Drivers of radio-controlled trucks, and builders of small wheeled robots, steer through mud, puddles and wet grass. They need a waterproof digital standard servo: a steering actuator that drops into the usual tray, turns its output to a commanded angle and holds it there. Water in the housing and stripped gears are what ends most such units.

We are a components maker with our own assembly lines and tooling, selling to kit makers and as spares, 50,000 a year. Owners clean and regrease servos themselves, so the gears must be reachable with an ordinary screwdriver. Our works and regular suppliers cover stamping, die casting, turning, milling, gear hobbing down to module 0.3, plastic, rubber and metal-powder moulding, extrusions, forgings, springs, coatings, electronics assembly, motors, bearings and fasteners.

| Need | Target or limit |
|---|---|
| Stall torque | 1.27 N m (13 kgf cm) at 6.6 V; at least 1.0 N m at 4.8 V |
| Working torque | 0.42 N m, usually on a 20 mm horn |
| Speed, unloaded | 500°/s at 6.6 V |
| Travel | at least 160°, with solid stops beyond it |
| Free play at the output, new | at most 1° |
| Mass | at most 70 g |
| Height, foot to output tip | at most 50 mm |
| Tray | opening 41.2 x 21 mm, holes on 49 x 10 mm; servo goes in from above with its lead fitted |
| Horn fitting | 25-tooth spline, 5.9 mm across, M3 screw |
| Connection | three-way plug, 2.54 mm pitch, supply in the middle; 1520 µs pulse |
| Temperature | -20 to 60 °C |
| Water | dry inside after 10 minutes at 0.3 m |
| Works cost | about 10 US dollars |

The designer's answer:

**Torque and speed from one small motor**

1. *Load cases.* Stall puts 1.27 / 0.02 = 64 N on the end of a 20 mm horn. That sizes teeth, pins and bearings. The 0.42 N m working load sizes the heat.

2. *Motor.* I take a brushed iron-core motor, 17 x 19 mm, with 7.5 mN m at stall and 25,000 rpm at 6 V. A brushless one would last longer, but it and its drive cost more, and the 10 dollar aim rules it out.

3. *Ratio 300:1.* At 0.9 a stage, four stages pass 0.656 of the torque. Stall needs at least 1.27 / (0.0075 x 0.656) = 258:1. At 6.6 V the motor runs at 27,500 rpm, so 500°/s allows at most 27,500 x 6 / 500 = 330:1.

4. *Four stages, not three.* Three would need 6.7:1 each. In the last, a 10-tooth pinion of module 0.4 would drive 67 teeth, 26.8 mm across, in a tray 21 wide. The stages are 14:60, 10:50, 10:50 and 15:42.

**Four stages in 41 mm**

5. *Three shaft lines.* Output, centre pin and end pin stand 11.6 and 9.2 mm apart. From tooth tip to tooth tip that takes 8.8 + 11.6 + 9.2 + 7.9 = 37.5 mm. One more line at 9.2 would make 46.7, too long. So gears 1 and 3 share the centre pin, and gear 2 stands over the motor. The motor's pinion turns inside a tower that carries the end pin, and gear 2 is a drum round that tower.

6. *Board beside the motor.* Laid under the motor, the board and its capacitor would raise everything towards the 50 mm limit. Beside it they cost no height.

**Teeth that survive a stall**

7. *Wheel 3 in steel.* Gear 3 carries 1.27 / 2.8 / 0.9 = 0.50 N m, or 67 N at its 7.5 mm pitch radius. On a 1.5 mm face of module 0.3, with form factor 0.465, that is 67 / (1.5 x 0.3 x 0.465) = 320 MPa. Hard-drawn CW617N brass can give 350, which is thin, and a hard knock on the horn would bend its teeth. Wheel 3 is therefore quenched and tempered 42CrMo4, with a proof stress of at least 750, though it hobs more slowly. Its pinion is pressed in with 0.016 to 0.04 mm; the least of that still holds about 1.1 N m, against 0.50. The most makes about 550 MPa of pressure and 780 of hoop stress at the wheel's bore, over its proof stress, so the fit must be narrowed or its yielding worked out before release. Wheel 2 carries a fifth of the torque and is brass, which turns and hobs faster. The pinions of gears 1 to 3, whose teeth work more often, are hardened 42CrMo4.

8. *Torque limit.* Unchecked at 6.6 V the motor could give 7.5 x 1.1 x 300 x 0.656 = 1.62 N m. Wheel 3 could take the 408 MPa that this makes, but the worse output bearing would carry 170 x 1.62 / 1.27 = 217 N, over its static rating of roughly 200. The controller therefore limits the voltage on a standing motor, and each servo is trimmed at final test.

9. *First stage moulded in steel.* Gear 1 has its pinion directly on its wheel, with no gap for a hob to run out. Metal injection moulding makes it in one piece. It also allows module 0.25, finer than our hobs, where the motor's tooth force is only 7.5 / 1.75 = 4.3 N.

10. *Output gear in 7075 aluminium.* Its 3 mm face carries about 150 N, which makes 150 / (3 x 0.4 x 0.4) = 313 MPa, against about 480 of proof stress. Against steel it saves 0.81 cm³ x 5 g/cm³ = 4 g. At the 5.2 mm groove under the spline, bored for M3, stall torsion is 52 MPa.

**Pins and bearings**

11. *Hardened 1.5 mm pins, held at both ends.* The two meshes of gear 3 push the same way, together about 217 N. Over the 8.05 mm between bush faces the centre pin sees some 330 N mm, or 330 / 0.331 = 1,000 MPa if the load acts at points. Soft steel would bend. Brass bushes spread the pin's load into the plastic. Gear 3's play on its pin counts 1.4 times at the output's teeth: the 0.041 mm that the other gears may have would add 1.4 x 0.041 / 8.4 = 0.0068 rad, or 0.39°, of free play. Its bore is therefore honed to between 1.51 and 1.52 mm, which leaves at most 0.026 mm, or 0.25°.

12. *Two 6 x 10 x 2.5 ball bearings, centres 6.4 mm apart.* With horn and gear loads adding, the worse one carries about 170 N, against roughly 200 N static for this size. The lower one sits inside the output gear, on a hollow boss, so the angle sensor's shaft can pass up through it.

**Angle and end of travel**

13. *Potentiometer on the output line.* It reads the output itself, so play in the earlier gears does not falsify it. An acetal insert grips its flats without play.

14. *Stops.* The controller drives 180°. A pin on the output gear meets shoulders in the top cover 10° beyond each end, still 10° inside the potentiometer's range.

**Heat and water**

15. *Aluminium in the middle, nylon at the ends.* The working load takes 0.94 A through 1.82 ohm, 1.6 W. A stall makes about 15 W, so the controller cuts it after 3 s. A plastic middle would hold that heat in. I bond the motor into a cradle in an extruded case, which needs no casting draft and anodises well. Covers and gear deck are full of small seats, which moulding gives almost free.

16. *Seals set by hard stops.* Both covers seat on the case. A 0.7 mm cord in a 0.55 deep groove is then squeezed 21%, whatever the screw torque. The thinnest cord in the top cover's deepest groove, 0.65 in 0.61, keeps only 6%, so these tolerances must be narrowed. The shaft has a 1.4 mm O-ring, squeezed about 16%. Four screws enter from below, each with an O-ring round its shank, and end in blind bosses, so the upper face has no screw holes.

17. *Low lead.* It leaves 3 mm above the foot. Tilted in, the case passes the tray on a diagonal of about √(40.7² + 4.5²) = 40.9 mm, against 41.2.

**Making, at 50,000 a year**

- Middle case: 6063 extrusion, sawn, milled at both ends, bored, anodised.
- Bottom cover, gear deck, top cover: PA6-GF30, injection moulded.
- Motor pinion, first gear: 42CrMo4, metal injection moulded.
- Second wheel: brass as drawn; third wheel: 42CrMo4, bought quenched and tempered; both turned and hobbed. Their pinions: steel, turned, hobbed, hardened and pressed in. The second's turned-down tooth stubs bite into the brass like a knurl; the third's bore is honed after pressing, which narrows it.
- Output gear: turned, milled, hobbed, spline broached, anodised.
- Insert moulded in acetal; bushes turned in brass; grommet moulded in nitrile; board etched and reflowed.
- Bought: motor, potentiometer, bearings, pins, screws, O-rings, lead with plug.

**Assembly and service**

1. Press pinions, bushes, pins, insert and lower bearing into place.
2. Screw motor and potentiometer under the deck; lower it into the case with heat-conducting silicone on the can.
3. Thread the lead through its grommet and bond it there. Solder all wires with the board outside the case; slack loops let it fold in. Fit the bottom cover.
4. Drop in gear 1, gear 2, the output gear, then gear 3. Add upper bearing and seals, and grease.
5. Close with the top cover and four 1.7 x 35 screws; trim the stall torque.

The assembly is drawn at the end of step 4, with cover and screws beside it, because this is also how an owner sees it when regreasing.

**Check against the brief**

| Target | Verdict |
|---|---|
| 1.27 N m at 6.6 V | met by calculation: 1.48 N m available at 6 V; the output gear's teeth, the weakest, at 313 / 480 = 0.65 of proof stress, wheel 3's at 320 / 750 = 0.43; a stall test must confirm it and its press fit |
| 1.0 N m at 4.8 V | 1.18 N m before wiring losses; to be tested |
| 0.42 N m working | teeth at a third of stall stress; temperature to be tested |
| 500°/s | 550°/s before friction; to be tested |
| 160° and stops | angles met: 180°, stops 200° apart; the stops' strength is open, as told below |
| 1° play | missed: tooth backlash alone gives about 0.6° at nominal centres, gear 3 on its pin up to 0.25°, and the last pair at its widest centres 2 x 0.06 x tan 22° / 8.4 = 0.0058 rad, or 0.33°; together that is 1.2°, and play in the other bores adds to it. Before release the output gear must be hobbed in several tooth thicknesses and matched to each housing, which costs gauging and sorting; the steps are still to be worked out and the play then tested, and the model has a single thickness |
| 70 g | not shown yet: 60 g, plus some 5 g of lead, board components and grease, makes 65, but the 5 g is an estimate; a complete servo must be weighed |
| 50 mm height | met: 44.8 mm |
| Tray, horn, connection | met: case 40.7 x 20.5, standard ears, spline and plug; tilting in past the lead to be tested, as a thick tray edge uses up the 0.3 mm to spare, all of it at √(41.2² − 40.7²) − 4.5 = 1.9 mm; kit makers must still be asked how thick theirs are, and a thicker one needs a lower lead outlet; reading the 1520 µs pulse is left to the controller's program, to be tested |
| Screwdriver access | met: four screws, though they free the bottom cover too, which must be held on meanwhile |
| -20 to 60 °C | to be tested |
| Water | to be tested |
| 10 dollars | not costed; served by brushed motor, brass wheel 2 and moulded seats, while wheel 3 in steel, gear 3's honed bore and the sorted output gears add to it |

Weak spots, of which I accept only the last two:

- With wheel 3 in steel, a hard knock on the horn may strip the aluminium output gear instead, and stripped gears are what ends most such servos. Before release a knock test must show that it doesn't; if it does, this gear must be steel too, 4 g heavier.
- At stall the stop pin presses on its nylon shoulder with 1.27 / 0.00645 = 197 N, about 100 MPa. It is for faults, not daily use, but damp PA6-GF30 breaks at about 110 MPa, and at less at 60 °C. The shoulders need a longer contact with the pin, or a metal face, which the model doesn't have yet.
- The bonded motor can only be replaced together with the case.
- Nothing but the powered motor holds the load.

design.py (build123d, millimetres) builds the pieces and their assembly, and ends with product, the parts list, where each made piece names the folder of its shop programs. Its other words: bodies: what moves as one, the first standing still; joins: how the copies of a body hold; joints: a tree, each at 0 in the pose drawn; couples: gears, screws, belts and cables; cables: drawn only; order: each copy with the way it comes from, and how far; show: about six seconds of the product at work; beside: lies by the product; yearly: how many are made in a year; spec: the ratings, loads, sizes and flows of such a product; drives: what moves each axis; tolerances: datums, sizes and fits that matter, by piece. Part 1 of 2:

FILE: design.py
"""Waterproof digital standard servo, 13 kgf cm at 6.6 V, with its four screws out and its top cover lifted off."""
import math
from collections import namedtuple

from build123d import *


# ---- Envelope
LENGTH, WIDTH, CORNER_R = 40.7, 20.5, 0.8
BOTTOM_H, CASE_H = 5.5, 22.3
CLOSED_H = 39.5  # over the top cover's roof
Z_RIM = BOTTOM_H + CASE_H
DRAFT = 0.5
PLAY = 0.05  # a side at the spigots, and end play of the gears

# ---- Shafts, all on the long centre line
X_OUT = 10.3
X_MID = X_OUT - 11.6
X_END = X_MID - 9.2
X_MOTOR = X_MID - 9.3
TRAVEL, OVERTRAVEL = 180, 10  # the controller's range, and from each end of it on to a stop
POSE = 50

# ---- Teeth: 14:60, 10:50, 10:50 and 15:42 give 300:1
Gear = namedtuple("Gear", "module teeth shift tip")
PRESSURE_ANGLE, BACKLASH = 20, 0.02
MOTOR_PINION = Gear(0.25, 14, 0.1, 4.1)
WHEEL_1 = Gear(0.25, 60, -0.1, 15.5)
SMALL_PINION = Gear(0.3, 10, 0.4, 3.82)
MIDDLE_WHEEL = Gear(0.3, 50, 0.3, 15.78)  # wheels 2 and 3
PINION_3 = Gear(0.4, 15, 0.45, 7.2)
OUTPUT_WHEEL = Gear(0.4, 42, 0, 17.6)

# ---- Gear stack: heights above the floor, and face widths
Z_WHEEL_1, WHEEL_1_FACE = 28.5, 0.8
Z_WHEEL_2, WHEEL_2_FACE = 29.7, 1.1
Z_WHEEL_3, WHEEL_3_FACE = 34.9, 1.5
Z_OUT_WHEEL, OUT_FACE = 31.6, 3.0
Z_PINION_3 = 31.2
Z_DRUM_TOP, Z_SPLINE_TIP = 34.2, 44.8
Z_TRAIN_TOP = Z_WHEEL_3 + WHEEL_3_FACE  # pinion 2 ends flush with wheel 3 and drives its whole face
EDGE, LEAD_IN = 0.1, 0.3
DRUM_D, DRUM_CHAMFER = 9.5, 0.45
DRUM_BORE, DRUM_ROOF = 7.8, 1.5
WHEEL_3_SEAT, STUB_3_D = 6.0, 6.04  # a plain press fit, steel in steel
SMALL_SEAT = 3.0
BITE = 0.08  # of pinion 2's turned-down teeth in this brass bore
PIN_D = 1.5
PIN_BORE, MID_PIN_L, END_PIN_L, Z_END_PIN = 1.52, 11.3, 7.3, 30.4
GEAR_3_BORE = 1.515  # closer than the others, as its play counts most at the output
KNURL_D, KNURL_L, KNURL_RIDGES = 1.6, 2.0, 12  # on the pins' lower ends
BUSH_D, BUSH_H, BUSH_NOSE_D, BUSH_NOSE_H = 3.5, 1.8, 2.4, 0.5
BUSH_SEAT = BUSH_D - 0.04  # the bush's knurl bites into it

# ---- Output shaft
BEARING_BORE, BEARING_D, BEARING_W = 6, 10, 2.5  # MR106
BEARING_INNER_D, BEARING_OUTER_BORE = 7.0, 8.9
BEARING_FIT, OUT_END_PLAY = 0.01, 0.15  # the lower bearing is so tight in the gear, the upper so free on its shaft
Z_UPPER_BEARING = 36.6
Z_LOWER_BEARING = 30.2
COLLAR_D = 6.8
UNDER_HUB_D, RELIEF_D, RELIEF_H = 12.0, 8.8, 0.3
SHAFT_CORD = 1.4
SPLINE_TEETH, SPLINE_D, SPLINE_ROOT_D, SPLINE_LAND, SPLINE_L = 25, 5.9, 5.3, 0.1, 4.0  # standard 25T servo spline, with gaps of 90 degrees
SPLINE_CHAMFER = 0.6
RUN_OUT_D, RUN_OUT_W = 5.2, 0.5  # a groove under the spline for the broach to run out in
HORN_THREAD, HORN_MOUTH = 3, 3.6
HORN_TAP_DRILL, HORN_THREAD_L, HORN_HOLE_L = 2.5, 5.5, 7.0
STOP_R, STOP_PIN_L, STOP_SEAT = 6.45, 4.5, 2.7

# ---- Drive insert: pressed into the output gear, it grips the potentiometer's blade between four ribs
POCKET_L, POCKET_W, POCKET_H, INSERT_PRESS = 4.9, 3.5, 2.2, 0.08
BLADE_T, BLADE_L, BLADE_GRIP, GRIP_PITCH = 1.8, 2.3, 0.08, 1.6
RIB_R = 0.3  # of the round crush ribs, here and in the top cover

# ---- Middle case: an extrusion with a motor cradle, a bay and four screw channels
CASE_EDGE = 0.2
SCREW_INSET = 3.0
WALL, SEAT_WALL, CHANNEL_D = 1.3, 1.2, 3.1
BAY_CHAMFER, BAY_R, LIP_R = 5.0, 1.0, 0.4
CRADLE_D = 17.1
SEAT_L, SEAT_W = LENGTH - 2 * SEAT_WALL, WIDTH - 2 * SEAT_WALL
SCREW_X, SCREW_Y = LENGTH / 2 - SCREW_INSET, WIDTH / 2 - SCREW_INSET
SEAT_R = SEAT_W / 2 - SCREW_Y
SPIGOT_L, SPIGOT_W, SPIGOT_R = SEAT_L - 2 * PLAY, SEAT_W - 2 * PLAY, SEAT_R - PLAY
CORNERS = [(sx * SCREW_X, sy * SCREW_Y) for sx in (1, -1) for sy in (1, -1)]
DECK_SINK = 1.8

# ---- Screws and seals
TAP_D, TAP_PILOT, TAP_CLEAR, TAP_HEAD_H = 1.7, 1.4, 1.9, 1.4  # thread-forming screws
HEAD_D, HEAD_ROOM, POT_SCREW_L = 3.2, 3.6, 5
CASE_SCREW_L, CASE_THREAD_L, CASE_HEAD_D, CASE_HEAD_ROOM = 35, 6, 3.8, 4.0  # from the bottom cover into the top cover
MOTOR_SCREW_D, MOTOR_SCREW_L, MOTOR_HEAD_H, MOTOR_SCREW_Y = 1.6, 3, 1.3, 6.0
CASE_CORD = 0.7
GROOVE_W, GROOVE_H = 0.85, 0.55  # both covers seat on the case, so this depth alone sets their seals' squeeze
SCREW_SEAL_BORE, SCREW_CORD, SCREW_GLAND_D, SCREW_GLAND_H = 1.5, 0.6, 2.6, 0.75  # squeezed by a fifth round the plain shank

# ---- Gear deck, from its underside
Z_DECK = Z_RIM - DECK_SINK
DECK_T, RIM_H, RIM_W, PAD_H = 2.2, 2.5, 0.8, 3.6
PAD_L, PAD_W, PAD_NOSE, PAD_R = 4.9, 4.9, 1.2, 0.4
MOUTH_D, MOUTH_H = 2.1, 0.8
TOWER_D, TOWER_H, TOWER_GAP = 7.2, 6.5, 0.15
PINION_ROOM_D, PINION_ROOM_H = 4.6, 3.7
MOTOR_HEAD_SEAT = 1.4
BOSS_FOOT_D, BOSS_BORE = 6.6, 3.4
BOSS_CORE_D, BOSS_RIB_D, BEARING_RIB_W, BEARING_RIBS = 5.96, 6.02, 0.3, 8  # the lower bearing goes on these ribs with about 20 N
POT_BOSS_D, POT_BOSS_H, POT_SCREW_Y = 3.6, 3.2, 6.9
Z_DECK_BUSH = Z_WHEEL_1 - PLAY - BUSH_H

# ---- Bottom cover
RELIEF_L, RELIEF_W, RELIEF_DEPTH = 4.9, 4.6, 1.0
RELIEF_R, FLOOR_T, LIP_T, LIP_H, CORNER_BOSS_D = 2.0, 1.2, 0.9, 1.1, 5.6
Z_HEAD_SEAT = 3.3
NUB_L = 1.2
STEP_X, PARTS_ROOM = 15.5, 1.8  # up to this place the bosses leave so much room under the board
Z_LEAD, PORT_W, PORT_H = 3.0, 5.6, 2.4  # low enough for the servo to tilt into a 41.2 x 21 tray
END_WALL = (LENGTH - SPIGOT_L) / 2 + LIP_T

# ---- Top cover, from its rim
COVER_H = CLOSED_H - Z_RIM
COVER_WALL, COVER_EDGE, GEAR_ROOM_L, GEAR_ROOM_R = 1.3, 0.5, 20.2, 9.05
NOSE_D, HORN_GAP = 12.8, 0.1  # the nose ends so far under the spline
SHAFT_GLAND_D, SHAFT_LIP_D, SHAFT_LIP_H, BUSH_BOSS_D, TIE_T = 8.3, 7.6, 0.25, 5.6, 1.0
BEARING_POCKET_D, POCKET_RIB_D = 10.04, 9.98  # crush ribs centre the upper bearing
SCREW_BOSS_D, SCREW_ROOF, KEYHOLE_W = 4.4, 0.8, 2.3
RIB_AT, RIB_CRUSH, PIP_H, PIP_CRUSH = 2.2, 0.03, 0.25, 0.12  # ribs centre the cover on the deck's pads, and pips hold the deck down
EAR_SPAN, EAR_W, EAR_T, EAR_RISE, EAR_R = 54.5, 18.5, 2.5, 0.8, 1.5  # standard servo mount
MOUNT_X, MOUNT_Y, MOUNT_D, MOUNT_GAP = 49, 10, 4.4, 2.6  # standard servo mount
GUSSET_T, GUSSET_H = 1.4, 2.4
SHOULDER_T, SHOULDER_R, SHOULDER_L = 2.6, 5.3, 4.6  # each ends inside the side wall
Z_COVER_BUSH = Z_TRAIN_TOP + 2 * PLAY
COVER_ASIDE = Location((-40, 34, 0), (0, 0, 50))  # it closes the servo at (0, 0, Z_RIM)
SCREWS_ASIDE, SCREWS_APART = (-14, 15), 5.5  # beside the cover; they close the servo at CORNERS, with their heads at Z_HEAD_SEAT

# ---- Motor, potentiometer, board and lead
MOTOR_D, MOTOR_L, MOTOR_SHAFT_D, PILOT_D, PILOT_H = 17, 19, 2, 5, 1.0
BELL_D, BELL_H, TAB_Y, TAB_H = 14.4, 1.4, 5.0, 2.6
MOTOR_PINION_RISE, MOTOR_PINION_FACE, MOTOR_PINION_BORE = 1.3, 2.2, 1.99
POT_D, POT_H, POT_FLANGE_T, POT_BUSH_D, POT_BUSH_H, POT_SHAFT_D = 10, 4.8, 0.8, 4, 4.4, 3
LUGS, LUG_H = [(k * 2.0, -3.4) for k in (-1, 0, 1)], 2.0
Z_POT = Z_DECK - POT_BOSS_H
Z_BOARD, BOARD_T = BOTTOM_H + LIP_H, 1.0
BOARD_X0, BOARD_X1, BOARD_W = -1.4, 19.0, 17.8
NOTCH_X, NOTCH_Y, NOTCH_R = 16.2, 6.1, 1.0
BOARD_SINK = LIP_H + BOARD_T + 3 * PLAY
PAD_PITCH, WIRE_HOLE = 2.0, 0.9
LEAD_PADS = [(14.5, k * PAD_PITCH) for k in (-1, 0, 1)]  # ground, supply, pulse
POT_PADS = [(9.2 + k * PAD_PITCH, -7.2) for k in (-1, 0, 1)]  # ground, wiper, 3.3 V
MOTOR_PADS = [(0.9, side * 3.45) for side in (1, -1)]
CORE_D, MOTOR_WIRE_D, POT_WIRE_D = 1.2, 0.9, 0.7
WIRE_LOOP_Y, WIRE_LOOP_R, CAPACITOR_R, Z_WIRE_RETURN = 6.0, 2.1, 2.7, 14.2
SERVICE_LOOP_X, SERVICE_LOOP_R = 3.0, 5.0  # the lead's slack, on the floor under the board
GROMMET_FLANGE, GROMMET_BARB, GROMMET_T, GROMMET_NOSE = 1.0, 0.25, 1.2, 2.0
GROMMET_PITCH, GROMMET_BORE = 1.5, 1.1  # it grips each core
PLUG_L, PLUG_W, PLUG_T, PLUG_PITCH = 14, 7.9, 2.6, 2.54  # three-way servo plug
COIL_AT, COIL_R, COIL_START, COIL_TURNS = (26.5, 26.5), 13, -40, 2.5  # the lead lies coiled behind the case

UP = (Align.CENTER, Align.CENTER, Align.MIN)
DOWN = (Align.CENTER, Align.CENTER, Align.MAX)


def level(z):
    return Plane.XY.offset(z)


def heading(angle, rise=0):
    return Vector(math.cos(math.radians(angle)), math.sin(math.radians(angle)), rise)


def half_section(points):
    """The face that is revolved about Z, from (radius, height) corners."""
    return Plane.XZ * Face(Wire.make_polygon(points))


def tooth_gaps(gear, z=0):
    """The involute gaps between the teeth, on the plane at z. A tooth points along +X."""
    alpha = math.radians(PRESSURE_ANGLE)
    pitch_r = gear.module * gear.teeth / 2
    root_r = pitch_r - (1.25 - gear.shift) * gear.module
    tooth = gear.module * (math.pi / 2 + 2 * gear.shift * math.tan(alpha)) - BACKLASH

    def flank(r, side):
        roll = math.acos(min(1, pitch_r * math.cos(alpha) / r))
        half = math.pi / gear.teeth - tooth / (2 * pitch_r) - (math.tan(alpha) - alpha) + (math.tan(roll) - roll)
        return Vector(r * math.cos(half), side * r * math.sin(half), z)

    foot_r, top_r = root_r + 0.2 * gear.module, gear.tip / 2 + 0.01
    left, right = ([flank(foot_r + (top_r - foot_r) * k / 5, side) for k in range(6)] for side in (1, -1))
    mouth = Vector(top_r + gear.module, 0, z)
    gap = Face(Wire([Edge.make_spline(right), Edge.make_line(right[-1], mouth), Edge.make_line(mouth, left[-1]),
                     Edge.make_spline(left[::-1]), Edge.make_spline([left[0], Vector(root_r, 0, z), right[0]])]))
    return Sketch([gap.rotate(Axis.Z, 360 * (k + 0.5) / gear.teeth) for k in range(gear.teeth)])


# ---- Housing

def case_section(cradle_d=CRADLE_D):
    """The extruded section of the middle case."""
    with BuildSketch() as bay:
        Rectangle(LENGTH - 2 * WALL, WIDTH - 2 * WALL)
        chamfer(bay.vertices().group_by(Axis.X)[-1], BAY_CHAMFER)
        with Locations((X_MOTOR, 0)):
            Circle(CRADLE_D / 2 + WALL, mode=Mode.SUBTRACT)
            Rectangle(LENGTH, WIDTH, align=(Align.MAX, Align.CENTER), mode=Mode.SUBTRACT)
        fillet(bay.vertices().group_by(Axis.X)[0], BAY_R)
    with BuildSketch() as section:
        RectangleRounded(LENGTH, WIDTH, CORNER_R)
        add(bay.sketch, mode=Mode.SUBTRACT)
        with Locations((X_MOTOR, 0)):
            Circle(cradle_d / 2, mode=Mode.SUBTRACT)
        for x, y in CORNERS:
            inward = (x - math.copysign(CHANNEL_D, x), y - math.copysign(CHANNEL_D, y))
            SlotCenterPoint(((x + inward[0]) / 2, (y + inward[1]) / 2), (x, y), CHANNEL_D, mode=Mode.SUBTRACT)
        lips = [v for v in section.vertices() if abs(v.X) < SCREW_X + 0.5 and abs(v.Y) < SCREW_Y + 0.5
                and any(CHANNEL_D / 2 + 0.1 < math.dist((v.X, v.Y), corner) < CHANNEL_D for corner in CORNERS)]
        fillet(lips, LIP_R)
    return section.sketch


def make_middle_case():
    with BuildPart() as case:
        extrude(case_section(), CASE_H)
        # Seats for the deck above, and for the board and the bottom cover's lip below
        for z, depth in ((CASE_H, -DECK_SINK), (0, BOARD_SINK)):
            with BuildSketch(level(z)):
                RectangleRounded(SEAT_L, SEAT_W, SEAT_R)
            extrude(amount=depth, mode=Mode.SUBTRACT)
        # Only the rim's outer edge is chamfered: the seal lies at the inner one
        chamfer(case.faces().sort_by(Axis.Z)[-1].outer_wire().edges(), CASE_EDGE)
    return case.part


def port(x, grow=0, z=Z_LEAD):
    """The outline of the lead's port, across X."""
    with BuildSketch(Plane.YZ.offset(x)) as outline:
        with Locations((0, z)):
            SlotOverall(PORT_W + 2 * grow, PORT_H + 2 * grow)
    return outline.sketch


def make_bottom_cover():
    with BuildPart() as cover:
        with BuildSketch(level(BOTTOM_H)):
            RectangleRounded(LENGTH, WIDTH, CORNER_R)
        extrude(amount=-BOTTOM_H, taper=DRAFT)
        # Groove for the case seal, and the lip that enters the case
        with BuildSketch(level(BOTTOM_H)):
            RectangleRounded(SPIGOT_L + 2 * GROOVE_W, SPIGOT_W + 2 * GROOVE_W, SPIGOT_R + GROOVE_W)
        extrude(amount=-GROOVE_H, mode=Mode.SUBTRACT)
        with BuildSketch(level(BOTTOM_H - GROOVE_H)):
            RectangleRounded(SPIGOT_L, SPIGOT_W, SPIGOT_R)
        extrude(amount=GROOVE_H + LIP_H)
        chamfer(cover.faces().sort_by(Axis.Z)[-1].edges(), 2 * EDGE)
        # Hollow, with a boss left in each corner
        with BuildSketch(level(Z_BOARD)) as hollow:
            Rectangle(SPIGOT_L - 2 * LIP_T, SPIGOT_W - 2 * LIP_T)
            with Locations(*CORNERS):
                Circle(CORNER_BOSS_D / 2, mode=Mode.SUBTRACT)
            fillet(hollow.vertices(), LIP_R)
        extrude(amount=FLOOR_T - Z_BOARD, taper=DRAFT, mode=Mode.SUBTRACT)
        with Locations(*[(*corner, BOTTOM_H) for corner in CORNERS]):
            Box(CORNER_BOSS_D + 1, CORNER_BOSS_D + 1, LIP_H, align=UP, mode=Mode.SUBTRACT)
        # A step in the two bosses under the board clears its regulator
        with BuildSketch(level(Z_BOARD)):
            with Locations((STEP_X, 0)):
                Rectangle(CORNER_BOSS_D, SPIGOT_W - 2 * LIP_T, align=(Align.MAX, Align.CENTER))
        extrude(amount=-PARTS_ROOM, taper=DRAFT, mode=Mode.SUBTRACT)
        # Two nubs keep the board away from the motor
        with Locations(*[(BOARD_X0 - PLAY - NUB_L / 2, side * (SPIGOT_W - LIP_T) / 2, Z_BOARD - LIP_H / 2) for side in (1, -1)]):
            Box(NUB_L, LIP_T, BOARD_T + LIP_H / 2 - EDGE, align=UP)
        # Corner reliefs and sealed screw holes
        with BuildSketch():
            with GridLocations(LENGTH, WIDTH, 2, 2):
                RectangleRounded(2 * RELIEF_L, 2 * RELIEF_W, RELIEF_R)
        extrude(amount=RELIEF_DEPTH, mode=Mode.SUBTRACT)
        with Locations(*CORNERS):
            Cylinder(CASE_HEAD_ROOM / 2, Z_HEAD_SEAT, align=UP, mode=Mode.SUBTRACT)
            Cylinder(SCREW_GLAND_D / 2, Z_HEAD_SEAT + SCREW_GLAND_H, align=UP, mode=Mode.SUBTRACT)
            Cylinder(TAP_CLEAR / 2, Z_BOARD, align=UP, mode=Mode.SUBTRACT)
        extrude(port(LENGTH / 2), -END_WALL - LEAD_IN, mode=Mode.SUBTRACT)
    return cover.part


def pinion_room():
    """Half section of the motor's pilot bore and of the room for its pinion, inside the tower."""
    return half_section([(0, 0), (PILOT_D / 2, 0), (PILOT_D / 2, PILOT_H + EDGE), (PINION_ROOM_D / 2, PINION_ROOM_H), (0, PINION_ROOM_H)])


def make_gear_deck():
    bearing_z = Z_LOWER_BEARING - Z_DECK
    with BuildPart() as deck:
        with BuildSketch():
            RectangleRounded(SPIGOT_L, SPIGOT_W, SPIGOT_R)
        extrude(amount=RIM_H)
        chamfer(deck.faces().sort_by(Axis.Z)[0].edges(), CASE_EDGE)
        with BuildSketch(level(RIM_H)):
            RectangleRounded(SPIGOT_L - 2 * RIM_W, SPIGOT_W - 2 * RIM_W, SPIGOT_R - RIM_W)
        extrude(amount=DECK_T - RIM_H, mode=Mode.SUBTRACT)
        # Corner pads, which locate the top cover
        x, y = SPIGOT_L / 2 - EDGE, SPIGOT_W / 2 - EDGE
        with BuildSketch(level(DECK_T)) as pads:
            Polygon((x, y), (x - PAD_L, y), (x - PAD_L, y - PAD_NOSE), (x - PAD_NOSE, y - PAD_W), (x, y - PAD_W), align=None)
            fillet(pads.vertices().sort_by_distance((x, y, 0))[0], SPIGOT_R - EDGE)
            fillet(pads.vertices().filter_by(lambda v: math.dist((v.X, v.Y), (x, y)) > SPIGOT_R), PAD_R)
            mirror(about=Plane.XZ)
            mirror(about=Plane.YZ)
        extrude(amount=PAD_H - DECK_T)
        # Bosses for the potentiometer, underneath
        with Locations((X_OUT, POT_SCREW_Y), (X_OUT, -POT_SCREW_Y)):
            Cylinder(POT_BOSS_D / 2, POT_BOSS_H, align=DOWN)
        # Pin tower over the motor pinion, cut back to its top so that wheel 1 drops past it
        with BuildSketch(level(DECK_T)):
            with Locations((X_END, 0)):
                Circle(TOWER_D / 2)
            with Locations((X_MID, 0)):
                Circle(WHEEL_1.tip / 2 + TOWER_GAP, mode=Mode.SUBTRACT)
        extrude(amount=TOWER_H - DECK_T, taper=DRAFT)
        revolve(Pos(X_MOTOR, 0) * pinion_room(), Axis((X_MOTOR, 0, 0), (0, 0, 1)), mode=Mode.SUBTRACT)
        # Boss that carries the lower bearing
        seat_r, top = BOSS_CORE_D / 2, bearing_z + BEARING_W - 2 * EDGE
        boss = half_section([(0, DECK_T), (BOSS_FOOT_D / 2, DECK_T), (BOSS_FOOT_D / 2, bearing_z), (seat_r, bearing_z),
                             (seat_r, top - LEAD_IN), (seat_r - LEAD_IN, top), (0, top)])
        revolve(Pos(X_OUT, 0) * boss, Axis((X_OUT, 0, 0), (0, 0, 1)))
        with BuildSketch(level(bearing_z)):
            with Locations((X_OUT, 0)):
                with PolarLocations(seat_r, BEARING_RIBS):
                    Rectangle(LEAD_IN, BEARING_RIB_W)
                Circle(BOSS_RIB_D / 2, mode=Mode.INTERSECT)
        extrude(amount=top - LEAD_IN - bearing_z)
        # Bore for the potentiometer, blind seats for the end pin and the bush
        pilot_top = POT_BUSH_H - POT_BOSS_H + 2 * EDGE
        with Locations((X_OUT, 0, 0)):
            Cylinder(POT_BUSH_D / 2 + PLAY, pilot_top, align=UP, mode=Mode.SUBTRACT)
            Cone(BOSS_BORE / 2 + PLAY, BOSS_BORE / 2 - PLAY, top, align=UP, mode=Mode.SUBTRACT)
        with Locations((X_END, 0, TOWER_H)):
            CounterSinkHole(PIN_D / 2, PIN_D / 2 + EDGE, Z_DECK + TOWER_H - Z_END_PIN, 90)
        with Locations((X_MID, 0, DECK_T)):
            Hole(BUSH_SEAT / 2, Z_DECK + DECK_T - Z_DECK_BUSH)
        # Screw holes
        with Locations(*[(*corner, PAD_H) for corner in CORNERS]):
            CounterBoreHole(TAP_CLEAR / 2, MOUTH_D / 2, MOUTH_H)
        with Locations((X_MOTOR, MOTOR_SCREW_Y, DECK_T), (X_MOTOR, -MOTOR_SCREW_Y, DECK_T)):
            CounterBoreHole(TAP_CLEAR / 2, HEAD_ROOM / 2, DECK_T - MOTOR_HEAD_SEAT)
        with Locations((X_OUT, POT_SCREW_Y, -POT_BOSS_H), (X_OUT, -POT_SCREW_Y, -POT_BOSS_H)):
            Cylinder(TAP_PILOT / 2, POT_SCREW_L - POT_FLANGE_T + 2 * LEAD_IN, align=UP, mode=Mode.SUBTRACT)
    return deck.part


def make_top_cover():
    pad_z, roof_z = Z_DECK + PAD_H - Z_RIM, COVER_H - COVER_WALL
    seat_z, boss_z, nose_z = pad_z + PIP_H - PIP_CRUSH, Z_WHEEL_3 - Z_RIM, Z_SPLINE_TIP - SPLINE_L - HORN_GAP - Z_RIM
    bush_z, mouth_z = Z_COVER_BUSH + BUSH_NOSE_H - Z_RIM, Z_UPPER_BEARING + EDGE - Z_RIM
    bearing_top = Z_UPPER_BEARING + BEARING_W + OUT_END_PLAY - Z_RIM
    with BuildPart() as cover:
        with BuildSketch(level(EAR_RISE)) as plan:
            RectangleRounded(LENGTH, WIDTH, CORNER_R)
        extrude(amount=COVER_H - EAR_RISE, taper=DRAFT)
        chamfer(cover.faces().sort_by(Axis.Z)[-1].edges(), COVER_EDGE)
        extrude(plan.sketch, -EAR_RISE)
        # Nose round the output shaft
        with Locations((X_OUT, 0, COVER_H)):
            Cone(NOSE_D / 2, NOSE_D / 2 - COVER_EDGE, nose_z - COVER_H, align=UP)
        # Mounting ears with open holes and a gusset each
        with BuildSketch(level(EAR_RISE)):
            RectangleRounded(EAR_SPAN, EAR_W, EAR_R)
            with GridLocations(MOUNT_X, MOUNT_Y, 2, 2):
                Circle(MOUNT_D / 2, mode=Mode.SUBTRACT)
            with GridLocations(EAR_SPAN, MOUNT_Y, 2, 2):
                Rectangle(EAR_SPAN - MOUNT_X, MOUNT_GAP, mode=Mode.SUBTRACT)
        extrude(amount=EAR_T)
        ear_top = EAR_RISE + EAR_T
        with BuildSketch(Plane.XZ):
            Polygon((LENGTH / 2 - LEAD_IN, ear_top), (EAR_SPAN / 2 - 0.5, ear_top), (LENGTH / 2 - LEAD_IN, ear_top + GUSSET_H), align=None)
            mirror(about=Plane.YZ)
        extrude(amount=GUSSET_T / 2, both=True)
        # Rebate for the case seal, register for the deck, room for the gears
        with BuildSketch():
            RectangleRounded(SPIGOT_L + 2 * GROOVE_W, SPIGOT_W + 2 * GROOVE_W, SPIGOT_R + GROOVE_W)
        extrude(amount=GROOVE_H, mode=Mode.SUBTRACT)
        with BuildSketch():
            RectangleRounded(SEAT_L, SEAT_W, SEAT_R)
        extrude(amount=seat_z, mode=Mode.SUBTRACT)
        with BuildSketch():
            with Locations((X_OUT - GEAR_ROOM_L / 2, 0)):
                SlotCenterToCenter(GEAR_ROOM_L, 2 * GEAR_ROOM_R)
        extrude(amount=roof_z, taper=DRAFT, mode=Mode.SUBTRACT)
        # Two ribs and a pip for each of the deck's pads
        rib_x, rib_y = (size / 2 - EDGE - RIB_CRUSH + RIB_R for size in (SPIGOT_L, SPIGOT_W))
        rib_z = pad_z - 2 * RIB_R
        for pitch in ((2 * rib_x, 2 * (SCREW_Y - RIB_AT)), (2 * (SCREW_X - RIB_AT), 2 * rib_y)):
            with Locations((0, 0, rib_z)), GridLocations(*pitch, 2, 2):
                Cylinder(RIB_R, seat_z - rib_z, align=UP)
                Cone(RIB_R / 6, RIB_R, RIB_R, align=DOWN)
        with Locations((0, 0, seat_z)), GridLocations(2 * (SCREW_X - RIB_AT), SPIGOT_W - PAD_NOSE - 2 * EDGE, 2, 2):
            Cone(EDGE, PIP_H, PIP_H, align=DOWN)
        # Blind bosses for the case screws, above the output wheel; below them each screw runs in a keyhole
        with BuildSketch(level(seat_z)):
            for x, y in CORNERS:
                SlotCenterPoint((x - math.copysign(KEYHOLE_W / 2, x), y - math.copysign(KEYHOLE_W / 2, y)), (x, y), KEYHOLE_W)
        extrude(amount=boss_z - seat_z, taper=DRAFT, mode=Mode.SUBTRACT)
        with Locations(*[(*corner, boss_z) for corner in CORNERS]):
            Cone(SCREW_BOSS_D / 2, SCREW_BOSS_D / 2 + PLAY, roof_z - boss_z, align=UP)
            Cone(TAP_PILOT / 2 + 0.02, TAP_PILOT / 2 - 0.02, COVER_H - SCREW_ROOF - boss_z, align=UP, mode=Mode.SUBTRACT)
            Cone(TAP_PILOT / 2 + LEAD_IN, TAP_PILOT / 2, LEAD_IN, align=UP, mode=Mode.SUBTRACT)
        # Bosses for the upper bearing and the bushes, tied by a rib
        with Locations((X_OUT, 0, mouth_z)):
            Cylinder(NOSE_D / 2, roof_z - mouth_z, align=UP)
        with Locations((X_END, 0, bush_z)):
            Box(X_OUT - X_END, TIE_T, roof_z - bush_z, align=(Align.MIN, Align.CENTER, Align.MIN))
        with Locations((X_MID, 0, bush_z), (X_END, 0, bush_z)):
            Cylinder(BUSH_BOSS_D / 2, roof_z - bush_z, align=UP)
            Cylinder(BUSH_SEAT / 2, BUSH_H - BUSH_NOSE_H, align=UP, mode=Mode.SUBTRACT)
        # Shoulders for the stop pin, each with a hollow in which the pin bears on its whole width
        stop = Pos(X_OUT, 0) * Rot(0, 0, TRAVEL / 2 + OVERTRAVEL)
        with BuildSketch(level(roof_z)):
            with Locations(stop * Pos(SHOULDER_R, LEAD_IN)):
                Rectangle(SHOULDER_L, SHOULDER_T, align=(Align.MIN, Align.MIN))
            with Locations(stop * Pos(STOP_R, 0)):
                Circle(PIN_D / 2, mode=Mode.SUBTRACT)
            mirror(about=Plane.XZ)
        extrude(amount=boss_z - roof_z, taper=DRAFT)
        # Bearing pocket with its ribs, and the O-ring's gland under a lip
        seat_r, gland_r, lip_r = BEARING_POCKET_D / 2, SHAFT_GLAND_D / 2, SHAFT_LIP_D / 2
        pocket = half_section([(0, mouth_z), (seat_r + 2 * EDGE, mouth_z), (seat_r, mouth_z + LEAD_IN), (seat_r, bearing_top),
                               (gland_r + 2 * EDGE, bearing_top), (gland_r, bearing_top + LEAD_IN),
                               (gland_r, nose_z - SHAFT_LIP_H - gland_r + lip_r), (lip_r, nose_z - SHAFT_LIP_H), (lip_r, nose_z), (0, nose_z)])
        revolve(Pos(X_OUT, 0) * pocket, Axis((X_OUT, 0, 0), (0, 0, 1)), mode=Mode.SUBTRACT)
        with BuildSketch(level(bearing_top)):
            with Locations((X_OUT, 0)):
                with PolarLocations(seat_r, BEARING_RIBS):
                    Rectangle(LEAD_IN, BEARING_RIB_W)
                Circle(POCKET_RIB_D / 2, mode=Mode.SUBTRACT)
        extrude(amount=mouth_z + 2 * LEAD_IN - bearing_top)
    return cover.part


def make_grommet():
    """Along X, with the bottom cover's outer face at x = 0. It goes in from inside, so a pull on the lead seats its flange."""
    with BuildPart() as grommet:
        extrude(port(-END_WALL, GROMMET_FLANGE, 0), -GROMMET_T)
        split(bisect_by=level(FLOOR_T - Z_LEAD))
        extrude(port(0, EDGE, 0), -END_WALL)
        loft([port(0, GROMMET_BARB, 0), port(GROMMET_NOSE, -2 * EDGE, 0)])
        with BuildSketch(Plane.YZ):
            with GridLocations(GROMMET_PITCH, 0, 3, 1):
                Circle(GROMMET_BORE / 2)
        extrude(amount=LENGTH, both=True, mode=Mode.SUBTRACT)
    return grommet.part


# ---- Gears: each is a round blank, given as (radius, height) corners, less its tooth gaps

def ring(bore, outside, height, edge=EDGE, mouth=EDGE):
    """A plain blank with all four edges broken."""
    a, b = bore / 2, outside / 2
    return [(a + mouth, 0), (b - edge, 0), (b, edge), (b, height - edge), (b - edge, height), (a + mouth, height), (a, height - mouth), (a, mouth)]


def stepped(gear, bore, stub_d, seat_l, length):
    """A pinion blank whose lower end is turned down for the wheel."""
    a, s, b = bore / 2, stub_d / 2, gear.tip / 2
    return [(a + EDGE, 0), (s - EDGE, 0), (s, 2 * EDGE), (s, seat_l), (b, seat_l), (b, length - EDGE), (b - EDGE, length),
            (a + EDGE, length), (a, length - EDGE), (a, EDGE)]


GEAR_1_L = Z_PINION_3 - PLAY - Z_WHEEL_1
Z_PINION_2 = Z_DECK + TOWER_H + PLAY
PINION_2_L = Z_TRAIN_TOP - Z_PINION_2
PINION_3_L = Z_TRAIN_TOP - Z_PINION_3
DRUM_H = Z_DRUM_TOP - Z_WHEEL_2


def make_motor_pinion():
    # Moulded in steel, not hobbed in brass, as its teeth are finer than the finest hob
    a, b = MOTOR_PINION_BORE / 2, MOTOR_PINION.tip / 2
    with BuildPart() as pinion:
        revolve(half_section([(a + 1.5 * EDGE, 0), (b, 0), (b, MOTOR_PINION_FACE - 2 * EDGE), (b - 2 * EDGE, MOTOR_PINION_FACE),
                              (a, MOTOR_PINION_FACE), (a, 1.5 * EDGE)]))
        extrude(tooth_gaps(MOTOR_PINION), MOTOR_PINION_FACE, mode=Mode.SUBTRACT)
    return pinion.part


def make_first_gear():
    """Wheel and pinion in one moulding."""
    a, p, b = PIN_BORE / 2, SMALL_PINION.tip / 2, WHEEL_1.tip / 2
    with BuildPart() as gear:
        revolve(half_section([(a, 0), (b, 0), (b, WHEEL_1_FACE - EDGE), (b - EDGE, WHEEL_1_FACE), (p, WHEEL_1_FACE),
                              (p, GEAR_1_L - EDGE), (p - EDGE, GEAR_1_L), (a + 2 * EDGE, GEAR_1_L), (a, GEAR_1_L - 2 * EDGE)]))
        extrude(tooth_gaps(WHEEL_1), WHEEL_1_FACE, mode=Mode.SUBTRACT)
        extrude(tooth_gaps(SMALL_PINION, WHEEL_1_FACE), GEAR_1_L - WHEEL_1_FACE, mode=Mode.SUBTRACT)
    return gear.part


def make_second_wheel():
    a, b, drum = SMALL_SEAT / 2, MIDDLE_WHEEL.tip / 2, DRUM_D / 2
    with BuildPart() as wheel:
        revolve(half_section([(DRUM_BORE / 2, 0), (b - EDGE, 0), (b, EDGE), (b, WHEEL_2_FACE - EDGE), (b - EDGE, WHEEL_2_FACE), (drum, WHEEL_2_FACE),
                              (drum, DRUM_H - DRUM_CHAMFER), (drum - DRUM_CHAMFER, DRUM_H), (a + EDGE, DRUM_H), (a, DRUM_H - EDGE),
                              (a, DRUM_H - DRUM_ROOF), (DRUM_BORE / 2, DRUM_H - DRUM_ROOF)]))
        extrude(tooth_gaps(MIDDLE_WHEEL), WHEEL_2_FACE, mode=Mode.SUBTRACT)
    return wheel.part


def make_second_pinion():
    with BuildPart() as pinion:
        revolve(half_section(stepped(SMALL_PINION, PIN_BORE, SMALL_SEAT + BITE, Z_DRUM_TOP - Z_PINION_2, PINION_2_L)))
        extrude(tooth_gaps(SMALL_PINION), PINION_2_L, mode=Mode.SUBTRACT)
    return pinion.part


def make_third_wheel():
    with BuildPart() as wheel:
        revolve(half_section(ring(WHEEL_3_SEAT, MIDDLE_WHEEL.tip, WHEEL_3_FACE, mouth=1.5 * EDGE)))
        extrude(tooth_gaps(MIDDLE_WHEEL), WHEEL_3_FACE, mode=Mode.SUBTRACT)
    return wheel.part


def make_third_pinion():
    """Built with its turned-down end at z = 0; it goes in upside down."""
    with BuildPart() as pinion:
        revolve(half_section(stepped(PINION_3, GEAR_3_BORE, STUB_3_D, WHEEL_3_FACE, PINION_3_L)))
        extrude(tooth_gaps(PINION_3), PINION_3_L, mode=Mode.SUBTRACT)
    return pinion.part


# Heights on the output gear, from the underside of its hub
OUT_WHEEL_Z, OUT_COLLAR_Z, OUT_L = (z - Z_LOWER_BEARING for z in (Z_OUT_WHEEL, Z_UPPER_BEARING, Z_SPLINE_TIP))
OUT_JOURNAL_D, OUT_RECESS_D = BEARING_BORE - BEARING_FIT, BEARING_D - BEARING_FIT
POCKET_Z, SPLINE_Z = BEARING_W + RELIEF_H, OUT_L - SPLINE_L
Z_STOP_PIN = Z_OUT_WHEEL + OUT_FACE - STOP_SEAT


def spline_gap(k):
    """The corners of the V between teeth k and k + 1, from tip to tip."""
    pitch = 360 / SPLINE_TEETH
    mouth = pitch / 2 - math.degrees(SPLINE_LAND / SPLINE_D)
    tip = heading(mouth) * SPLINE_D / 2
    root = Vector(SPLINE_ROOT_D / 2, tip.Y - tip.X + SPLINE_ROOT_D / 2)
    return [corner.rotate(Axis.Z, (k + 0.5) * pitch) for corner in (Vector(tip.X, -tip.Y), Vector(root.X, -root.Y), root, tip)]


def make_output_gear():
    b, top, journal, spline = OUTPUT_WHEEL.tip / 2, OUT_WHEEL_Z + OUT_FACE, OUT_JOURNAL_D / 2, SPLINE_D / 2
    recess, hub, neck, edge = OUT_RECESS_D / 2, UNDER_HUB_D / 2, RUN_OUT_D / 2, 1.5 * EDGE
    with BuildPart() as gear:
        revolve(half_section([(0, POCKET_Z), (RELIEF_D / 2, POCKET_Z), (RELIEF_D / 2, BEARING_W), (recess, BEARING_W), (recess, LEAD_IN), (recess + EDGE, 0),
                              (hub, 0), (hub, OUT_WHEEL_Z), (b - edge, OUT_WHEEL_Z), (b, OUT_WHEEL_Z + edge), (b, top - edge), (b - edge, top),
                              (COLLAR_D / 2, top), (COLLAR_D / 2, OUT_COLLAR_Z), (journal, OUT_COLLAR_Z), (journal, SPLINE_Z - RUN_OUT_W - EDGE),
                              (spline, SPLINE_Z - RUN_OUT_W), (neck, SPLINE_Z - RUN_OUT_W), (neck, SPLINE_Z), (spline, SPLINE_Z),
                              (spline, OUT_L - SPLINE_CHAMFER), (spline - SPLINE_CHAMFER, OUT_L), (0, OUT_L)]))
        extrude(tooth_gaps(OUTPUT_WHEEL, OUT_WHEEL_Z), OUT_FACE, mode=Mode.SUBTRACT)
        # The spline's gaps, and M3 for the horn's screw
        with BuildSketch(level(SPLINE_Z)):
            with PolarLocations(0, SPLINE_TEETH):
                Polygon(*spline_gap(0), heading(180 / SPLINE_TEETH) * (spline + LEAD_IN), align=None)
        extrude(amount=SPLINE_L, dir=(0, 0, 1), mode=Mode.SUBTRACT)
        with Locations((0, 0, OUT_L)):
            CounterSinkHole(HORN_THREAD / 2, HORN_MOUTH / 2, HORN_THREAD_L, 90)
            Hole(HORN_TAP_DRILL / 2, HORN_HOLE_L)
        # Pocket for the drive insert, hole for the stop pin
        with BuildSketch(level(POCKET_Z)):
            SlotOverall(POCKET_L, POCKET_W)
        extrude(amount=POCKET_H, mode=Mode.SUBTRACT)
        with Locations((STOP_R, 0, top)):
            Hole(PIN_D / 2, STOP_SEAT)
    return gear.part


def make_drive_insert():
    """The blade enters at z = 0."""
    with BuildPart() as insert:
        with BuildSketch():
            SlotOverall(POCKET_L + INSERT_PRESS, POCKET_W + INSERT_PRESS)
        extrude(amount=POCKET_H)
        chamfer(insert.faces().sort_by(Axis.Z)[-1].edges(), LEAD_IN)
        with BuildSketch():
            Circle(POT_SHAFT_D / 2 + 2 * PLAY)
            Rectangle(POCKET_L, BLADE_T + 2 * PLAY, mode=Mode.INTERSECT)
        extrude(amount=POCKET_H, mode=Mode.SUBTRACT)
        # Ribs, each with a lead-in
        with Locations((0, 0, LEAD_IN)), GridLocations(GRIP_PITCH, BLADE_T - BLADE_GRIP + 2 * RIB_R, 2, 2):
            Cylinder(RIB_R, POCKET_H - LEAD_IN, align=UP)
            Cone(RIB_R / 2, RIB_R, LEAD_IN, align=DOWN)
    return insert.part


def make_pin_bush():
    """It holds a pin's end; the nose is the thrust face for the gear beside it."""
    # Its outside is knurled, and drawn plain
    a, nose, b, edge = PIN_BORE / 2, BUSH_NOSE_D / 2, BUSH_D / 2, 2 * EDGE
    with BuildPart() as bush:
        revolve(half_section([(a, 0), (b - edge, 0), (b, edge), (b, BUSH_H - BUSH_NOSE_H), (nose, BUSH_H - BUSH_NOSE_H), (nose, BUSH_H),
                              (a + edge, BUSH_H), (a, BUSH_H - edge)]))
    return bush.part


def board_outline():
    with BuildSketch() as outline:
        with Locations((BOARD_X0, 0)):
            Rectangle(BOARD_X1 - BOARD_X0, BOARD_W, align=(Align.MIN, Align.CENTER))
        with Locations((BOARD_X1, BOARD_W / 2), (BOARD_X1, -BOARD_W / 2)):
            RectangleRounded(2 * (BOARD_X1 - NOTCH_X), BOARD_W - 2 * NOTCH_Y, NOTCH_R, mode=Mode.SUBTRACT)
    return outline.sketch


def make_control_board():
    with BuildPart() as board:
        extrude(board_outline(), BOARD_T)
        with Locations(*LEAD_PADS, *POT_PADS, *MOTOR_PADS):
            Hole(WIRE_HOLE / 2)
    return board.part


# ---- Bought parts

def make_motor():
    """The can's front face lies at z = 0. The shaft comes through the end bell, where an anvil backs it while the pinion is pressed on flush."""
    with BuildPart() as motor:
        Cylinder(MOTOR_D / 2, MOTOR_L, align=DOWN)
        fillet(motor.edges().sort_by(Axis.Z)[-1], 0.8)
        Cylinder(PILOT_D / 2, PILOT_H, align=UP)
        with Locations((0, 0, -MOTOR_L)):
            Cylinder(BELL_D / 2, BELL_H, align=DOWN)
            Cylinder(PILOT_D / 2, 2 * BELL_H, align=DOWN)
            with Locations((0, TAB_Y, -BELL_H), (0, -TAB_Y, -BELL_H)):
                Box(1.8, 0.3, TAB_H, align=DOWN)
        with Locations((0, 0, PILOT_H)):
            Hole(MOTOR_SHAFT_D / 2 + 0.02)
        with Locations((0, MOTOR_SCREW_Y), (0, -MOTOR_SCREW_Y)):
            Hole(MOTOR_SCREW_D / 2, MOTOR_SCREW_L)
    return motor.part


def make_motor_shaft():
    with BuildPart() as shaft:
        with Locations((0, 0, MOTOR_PINION_RISE + MOTOR_PINION_FACE)):
            Cylinder(MOTOR_SHAFT_D / 2, MOTOR_PINION_RISE + MOTOR_PINION_FACE + MOTOR_L + 2 * BELL_H, align=DOWN)
        chamfer(shaft.edges().filter_by(GeomType.CIRCLE), 2 * EDGE)
    return shaft.part


def make_potentiometer():
    """The flange's upper face lies at z = 0."""
    with BuildPart() as pot:
        Cylinder(POT_D / 2, POT_H, align=DOWN)
        with BuildSketch():
            SlotCenterToCenter(2 * POT_SCREW_Y, POT_BOSS_D, rotation=90)
        extrude(amount=-POT_FLANGE_T)
        Cylinder(POT_BUSH_D / 2, POT_BUSH_H, align=UP)
        chamfer(pot.edges().sort_by(Axis.Z)[-1], 2 * EDGE)
        with Locations(*[(*lug, -POT_H) for lug in LUGS]):
            Box(1.0, 0.3, LUG_H, align=DOWN)
        with Locations((0, 0, POT_BUSH_H)):
            Hole(POT_SHAFT_D / 2 + 0.02, POT_BUSH_H + POT_H / 2)
        with Locations((0, POT_SCREW_Y), (0, -POT_SCREW_Y)):
            Hole(TAP_CLEAR / 2)
    return pot.part


def make_potentiometer_shaft():
    blade_z = Z_LOWER_BEARING + BEARING_W - Z_POT
    with BuildPart() as shaft:
        with Locations((0, 0, blade_z)):
            Cylinder(POT_SHAFT_D / 2, blade_z + POT_H / 2 - PLAY, align=DOWN)
        with BuildSketch(level(blade_z)):
            Circle(POT_SHAFT_D / 2)
            Rectangle(POT_SHAFT_D, BLADE_T, mode=Mode.INTERSECT)
        extrude(amount=BLADE_L)
        chamfer(shaft.faces().sort_by(Axis.Z)[-1].edges(), 2 * EDGE)
    return shaft.part


def make_bearing_inner_ring():
    with BuildPart() as inner:
        revolve(half_section(ring(BEARING_BORE, BEARING_INNER_D, BEARING_W)))
    return inner.part


def make_bearing_outer_ring():
    # Its balls and cage are drawn with it, as a sunken band
    with BuildPart() as outer:
        revolve(half_section(ring(BEARING_OUTER_BORE, BEARING_D, BEARING_W, 1.5 * EDGE)))
        with BuildSketch(level(BEARING_W / 2)):
            Circle(BEARING_OUTER_BORE / 2)
            Circle(BEARING_INNER_D / 2 + 0.02, mode=Mode.SUBTRACT)
        extrude(amount=BEARING_W / 2 - 0.5, both=True)
    return outer.part


def make_pin(length, knurl_l=KNURL_L):
    """With a straight knurl at its foot."""
    with BuildPart() as pin:
        Cylinder(PIN_D / 2, length, align=UP)
        chamfer(pin.edges().filter_by(GeomType.CIRCLE), PIN_D / 10)
        with BuildSketch(level(PIN_D / 10)):
            with PolarLocations(KNURL_D / 2, KNURL_RIDGES):
                Polygon((0, 0), (-1.2 * EDGE, EDGE), (-1.2 * EDGE, -EDGE), align=None)
        extrude(amount=knurl_l - PIN_D / 10)
    return pin.part


def make_screw(d, length, head_h, point, head_d=HEAD_D):
    """Pan head with a cross recess; point is the length of the tip's cone."""
    with BuildPart() as screw:
        Cylinder(head_d / 2, head_h, align=UP)
        fillet(screw.edges().sort_by(Axis.Z)[-1], head_h / 2)
        revolve(half_section([(0, 0), (0, -length), (max(d / 2 - point, 0.15), -length), (d / 2, point - length), (d / 2, 0)]))
        with BuildSketch(level(head_h)):
            Rectangle(d, 0.45)
            Rectangle(0.45, d)
        extrude(amount=-0.6 * head_h, mode=Mode.SUBTRACT)
    return screw.part


def make_o_ring(bore, cord):
    with BuildPart() as o_ring:
        Torus((bore + cord) / 2, cord / 2)
    return o_ring.part


def make_case_seal():
    """An O-ring, as it lies stretched round the deck or the bottom cover's lip."""
    out = CASE_CORD / 2 - PLAY
    with BuildSketch() as loop:
        RectangleRounded(SPIGOT_L + 2 * out, SPIGOT_W + 2 * out, SPIGOT_R + out)
    path = loop.wire()
    with BuildPart() as seal:
        with BuildSketch(Plane(path @ 0, z_dir=path % 0)):
            Circle(CASE_CORD / 2)
        sweep(path=path)
    return seal.part


def make_plug():
    """The lead enters at x = 0; two bevels key it in the receiver."""
    with BuildPart() as plug:
        Box(PLUG_L, PLUG_W, PLUG_T, align=(Align.MIN, Align.CENTER, Align.MIN))
        chamfer(plug.edges().filter_by(Axis.X).group_by(Axis.Z)[-1], 0.5)
        with Locations(*[(0, k * PLUG_PITCH, PLUG_T / 2) for k in (-1, 0, 1)]):
            with Locations((PLUG_L, 0, 0)):
                Box(PLUG_L, 1.0, 1.0, mode=Mode.SUBTRACT)
            with Locations((PLUG_L / 2, 0, PLUG_T / 2)):
                Box(3, 1.4, 0.8, mode=Mode.SUBTRACT)
    return plug.part


# ---- Placing

def meshing(angle, gear, mate, toward):
    """The angle at which mate, which lies in the direction toward, meshes with gear at angle."""
    return (toward + 180 + 180 / mate.teeth - (angle - toward) * gear.teeth / mate.teeth) % (360 / mate.teeth)


def on_axis(x, z, angle=0):
    return Location((x, 0, z), (0, 0, angle))


COIL_END = COIL_START + 360 * COIL_TURNS
PLUG_AT = Vector(COIL_AT) + heading(COIL_END) * COIL_R + heading(COIL_END + 90) * 11
PLUG_PLACE = Location(PLUG_AT, (0, 0, COIL_END + 90))


def screw_aside(k):
    """Case screw k lies on the edge of its head and on its tip."""
    tilt = math.degrees(math.asin((CASE_HEAD_D - TAP_D) / 2 / (CASE_SCREW_L - LEAD_IN)))
    return COVER_ASIDE * Location((SCREWS_ASIDE[0], SCREWS_ASIDE[1] + k * SCREWS_APART, CASE_HEAD_D / 2), (0, tilt - 90, 0))

def lead_core(k):
    """Core k of the flat lead (-1, 0 or 1): from the board's underside round the service loop, through the grommet and round the coil to the plug."""
    y, pitch, r = -k * CORE_D, CORE_D + 0.1, SERVICE_LOOP_R
    pad_x, pad_y = LEAD_PADS[k + 1]
    loop, flange_x = Vector(SERVICE_LOOP_X, 0, FLOOR_T + CORE_D / 2 + PLAY), LENGTH / 2 - END_WALL - GROMMET_T
    sweep_x, rise = r * math.sqrt(3), Z_BOARD - Z_LEAD
    way = [((pad_x, pad_y, Z_BOARD), (0, 0, -1)), ((pad_x - rise, pad_y - LEAD_IN, Z_LEAD), heading(190))]
    for at, angle in ((loop + (sweep_x / 2, -r / 2, LEAD_IN), 240), *[(loop + heading(a) * r, a - 90) for a in (270, 180, 90)],
                      (Vector(flange_x - sweep_x, r, loop.Z), 0), (Vector(flange_x - sweep_x / 2, r / 2, loop.Z + LEAD_IN), -60)):
        way.append((at + heading(angle + 90) * y, heading(angle)))
    bend = Vector(LENGTH / 2 + GROMMET_NOSE, 6, Z_LEAD)
    way += [((x, -k * GROMMET_PITCH, Z_LEAD), (1, 0, 0)) for x in (flange_x, bend.X)]
    way.append((bend + heading(-25) * (6 - y), heading(65, 0.1)))
    for angle in range(COIL_START, int(COIL_END) + 1, 60):
        z = PLUG_T / 2 + pitch * (COIL_END - angle) / 360
        way.append((Vector(*COIL_AT, z) + heading(angle) * (COIL_R - y), heading(angle + 90)))
    way.append(((PLUG_PLACE * Pos(0, -k * PLUG_PITCH, PLUG_T / 2)).position, heading(COIL_END + 90)))
    return [["frame", list(at), list(direction)] for at, direction in way]


def potentiometer_wire(lug, pad):
    """From a lug to its pad, in a loop over the capacitor that lets the board come out of the case."""
    x, top = X_OUT + lug[0], Z_POT - POT_H - LUG_H / 2
    low = top - 2 * WIRE_LOOP_R
    way = [((x, lug[1], top), (0, 1, 0)), ((x, WIRE_LOOP_Y, top), (0, 1, 0)), ((x, WIRE_LOOP_Y + WIRE_LOOP_R, top - WIRE_LOOP_R), (0, 0, -1)),
           ((x, WIRE_LOOP_Y, low), (0, -1, 0)), *[((x, y, Z_WIRE_RETURN), (0, -1, 0)) for y in (CAPACITOR_R, -CAPACITOR_R)],
           ((*pad, Z_BOARD + BOARD_T), (0, 0, -1))]
    return [["frame", list(at), list(direction)] for at, direction in way]


if __name__ == "__main__":
    flipped = Rot(180, 0, 0)
    inner_ring, outer_ring, bush, case_seal = make_bearing_inner_ring(), make_bearing_outer_ring(), make_pin_bush(), make_case_seal()
    case_screw, pot_screw = make_screw(TAP_D, CASE_SCREW_L, TAP_HEAD_H, LEAD_IN, CASE_HEAD_D), make_screw(TAP_D, POT_SCREW_L, TAP_HEAD_H, 0.8 * TAP_D)
    motor_screw, screw_seal = make_screw(MOTOR_SCREW_D, MOTOR_SCREW_L, MOTOR_HEAD_H, 0.2), make_o_ring(SCREW_SEAL_BORE, SCREW_CORD)
    assembly = Compound(children=[
        Location((0, 0, BOTTOM_H)) * make_middle_case(),  # Middle case-1
        Location((0, 0, 0)) * make_bottom_cover(),  # Bottom cover-1
        Location((0, 0, Z_DECK)) * make_gear_deck(),  # Gear deck-1
        Location((0, 0, BOTTOM_H - GROOVE_H / 2)) * case_seal,  # Case seal-1
        Location((0, 0, Z_RIM + CASE_CORD / 2)) * case_seal,  # Case seal-2
        on_axis(X_MOTOR, Z_DECK) * make_motor(),  # Motor-1
        on_axis(X_MOTOR, Z_DECK) * make_motor_shaft(),  # Motor shaft-1
        *[Location((X_MOTOR, side * MOTOR_SCREW_Y, Z_DECK + MOTOR_HEAD_SEAT)) * motor_screw for side in (1, -1)],  # Motor screw, thread lock
        on_axis(X_MOTOR, Z_DECK + MOTOR_PINION_RISE, meshing(0, WHEEL_1, MOTOR_PINION, 180)) * make_motor_pinion(),  # Motor pinion-1
        on_axis(X_MID, Z_DECK_BUSH) * bush,  # Pin bush-1
        on_axis(X_MID, Z_DECK_BUSH) * make_pin(MID_PIN_L, BUSH_H - 2 * EDGE),  # Centre pin-1
        on_axis(X_END, Z_END_PIN) * make_pin(END_PIN_L),  # End pin-1
        on_axis(X_MID, Z_WHEEL_1) * make_first_gear(),  # First gear-1
        on_axis(X_END, Z_WHEEL_2, meshing(0, SMALL_PINION, MIDDLE_WHEEL, 180)) * make_second_wheel(),  # Second wheel-1
        on_axis(X_END, Z_PINION_2, meshing(0, MIDDLE_WHEEL, SMALL_PINION, 180)) * make_second_pinion(),  # Second pinion-1
        on_axis(X_MID, Z_WHEEL_3) * make_third_wheel(),  # Third wheel-1
        on_axis(X_MID, Z_PINION_3 + PINION_3_L, meshing(POSE, OUTPUT_WHEEL, PINION_3, 180)) * flipped * make_third_pinion(),  # Third pinion-1
        on_axis(X_OUT, Z_LOWER_BEARING, POSE) * make_output_gear(),  # Output gear-1
        on_axis(X_OUT, Z_STOP_PIN, POSE) * Pos(STOP_R, 0) * make_pin(STOP_PIN_L, STOP_SEAT),  # Stop pin-1
        on_axis(X_OUT, Z_LOWER_BEARING + POCKET_Z, POSE) * make_drive_insert(),  # Drive insert-1
        *[on_axis(X_OUT, z) * inner_ring for z in (Z_LOWER_BEARING, Z_UPPER_BEARING)],  # Bearing inner ring
        *[on_axis(X_OUT, z) * outer_ring for z in (Z_LOWER_BEARING, Z_UPPER_BEARING)],  # Bearing outer ring
        on_axis(X_OUT, Z_UPPER_BEARING + BEARING_W + SHAFT_CORD / 2) * make_o_ring(BEARING_BORE - 2 * EDGE, SHAFT_CORD),  # Shaft seal-1
        on_axis(X_OUT, Z_POT) * make_potentiometer(),  # Potentiometer-1
        on_axis(X_OUT, Z_POT, POSE) * make_potentiometer_shaft(),  # Potentiometer shaft-1
        *[Location((X_OUT, side * POT_SCREW_Y, Z_POT - POT_FLANGE_T)) * flipped * pot_screw for side in (1, -1)],  # Potentiometer screw
        Location((0, 0, Z_BOARD)) * make_control_board(),  # Control board-1
        Location((LENGTH / 2, 0, Z_LEAD)) * make_grommet(),  # Grommet-1
        PLUG_PLACE * make_plug(),  # Plug-1
        COVER_ASIDE * make_top_cover(),  # Top cover-1
        *[COVER_ASIDE * Pos(x, 0, Z_COVER_BUSH + BUSH_H - Z_RIM) * flipped * bush for x in (X_MID, X_END)],  # Pin bush
        *[screw_aside(k) * case_screw for k in range(4)],  # Case screw
        *[screw_aside(k) * Pos(0, 0, -SCREW_CORD / 2) * screw_seal for k in range(4)],  # Screw seal
    ])


def copies(name, first, last):
    return [f"{name}-{k}" for k in range(first, last + 1)]


def put(*names, way=(0, 0, 1), travel=20):
    return {"put": list(names), "from": list(way), "travel": travel}


def knurled_pin(length, grams):
    return {"bought": f"hardened and ground steel pin {PIN_D} h6 x {length}, knurled at one end", "finish": "steel", "grams": grams}


BELOW = (0, 0, -1)
NYLON = {"material": "PA6-GF30", "finish": "#17171a plastic"}
STEEL = {"material": "alloy steel 42CrMo4", "finish": "#85847e phosphated steel"}
RUBBER = {"material": "rubber NBR", "finish": "black rubber"}
MOTOR = "brushed DC motor 17 x 19, 6 V, 25000 rpm, stall 7.5 mN m at 3.3 A, with suppression capacitor"
POT = "rotary potentiometer 5 kohm, 220 degrees, flatted shaft"
BEARING = "ball bearing MR106 6 x 10 x 2.5, width within 0.04"
GEAR_BODIES = (("gear 3", X_MID, Z_WHEEL_3), ("gear 2", X_END, Z_WHEEL_2), ("gear 1", X_MID, Z_WHEEL_1), ("rotor", X_MOTOR, Z_DECK))
SEALED_SCREWS = list(zip(copies("Case screw", 1, 4), copies("Screw seal", 1, 4)))
STALL_TORQUE = 1.27
SEAT_POSITION = 0.12  # the zone of each moulded shaft seat
SEAT_HEIGHT = 0.06  # plus or minus, on each moulded face that sets an end play
RANGE = [-TRAVEL / 2 - POSE, TRAVEL / 2 - POSE]

product = {
    "name": "Waterproof digital standard servo, 13 kgf cm",
    "yearly": 50000,
    "pieces": {
        "Middle case": {"folder": "middle_case", "material": "aluminium 6063-T6", "finish": "#1c409a anodised aluminium"},
        "Bottom cover": {"folder": "bottom_cover", **NYLON},
        "Gear deck": {"folder": "gear_deck", **NYLON},
        "Top cover": {"folder": "top_cover", **NYLON},
        "Grommet": {"folder": "grommet", **RUBBER},
        "Motor pinion": {"folder": "motor_pinion", **STEEL},
        "First gear": {"folder": "first_gear", **STEEL},
        "Second wheel": {"folder": "second_wheel", "material": "brass CW617N", "finish": "brass"},
        "Second pinion": {"folder": "second_pinion", **STEEL},
        "Third wheel": {"folder": "third_wheel", **STEEL},  # quenched and tempered bar, with a proof stress of 750 MPa or more
        "Third pinion": {"folder": "third_pinion", **STEEL},
        "Output gear": {"folder": "output_gear", "material": "aluminium 7075-T6", "finish": "#a3a49e anodised aluminium"},
        "Drive insert": {"folder": "drive_insert", "material": "acetal (POM)", "finish": "white plastic"},
        "Pin bush": {"folder": "pin_bush", "material": "brass C360", "finish": "brass"},
        "Control board": {"folder": "control_board", "material": "FR4", "finish": "red plastic"},
        "Motor": {"bought": MOTOR, "finish": "zinc steel", "grams": 20, "threads": [
            {"male": False, "d": MOTOR_SCREW_D, "pitch": 0.35, "from": [0, y, 0], "to": [0, y, -MOTOR_SCREW_L]} for y in (MOTOR_SCREW_Y, -MOTOR_SCREW_Y)]},
        "Motor shaft": {"bought": MOTOR, "finish": "steel", "grams": 0.6},
        "Potentiometer": {"bought": POT, "finish": "dark green plastic", "grams": 1.2},
        "Potentiometer shaft": {"bought": POT, "finish": "brass", "grams": 0.6},
        "Bearing inner ring": {"bought": BEARING, "material": "bearing steel 100Cr6", "finish": "steel", "grams": 0.2},
        "Bearing outer ring": {"bought": BEARING, "material": "bearing steel 100Cr6", "finish": "steel", "grams": 0.4},
        "Centre pin": knurled_pin(MID_PIN_L, 0.17),
        "End pin": knurled_pin(END_PIN_L, 0.1),
        "Stop pin": knurled_pin(STOP_PIN_L, 0.06),
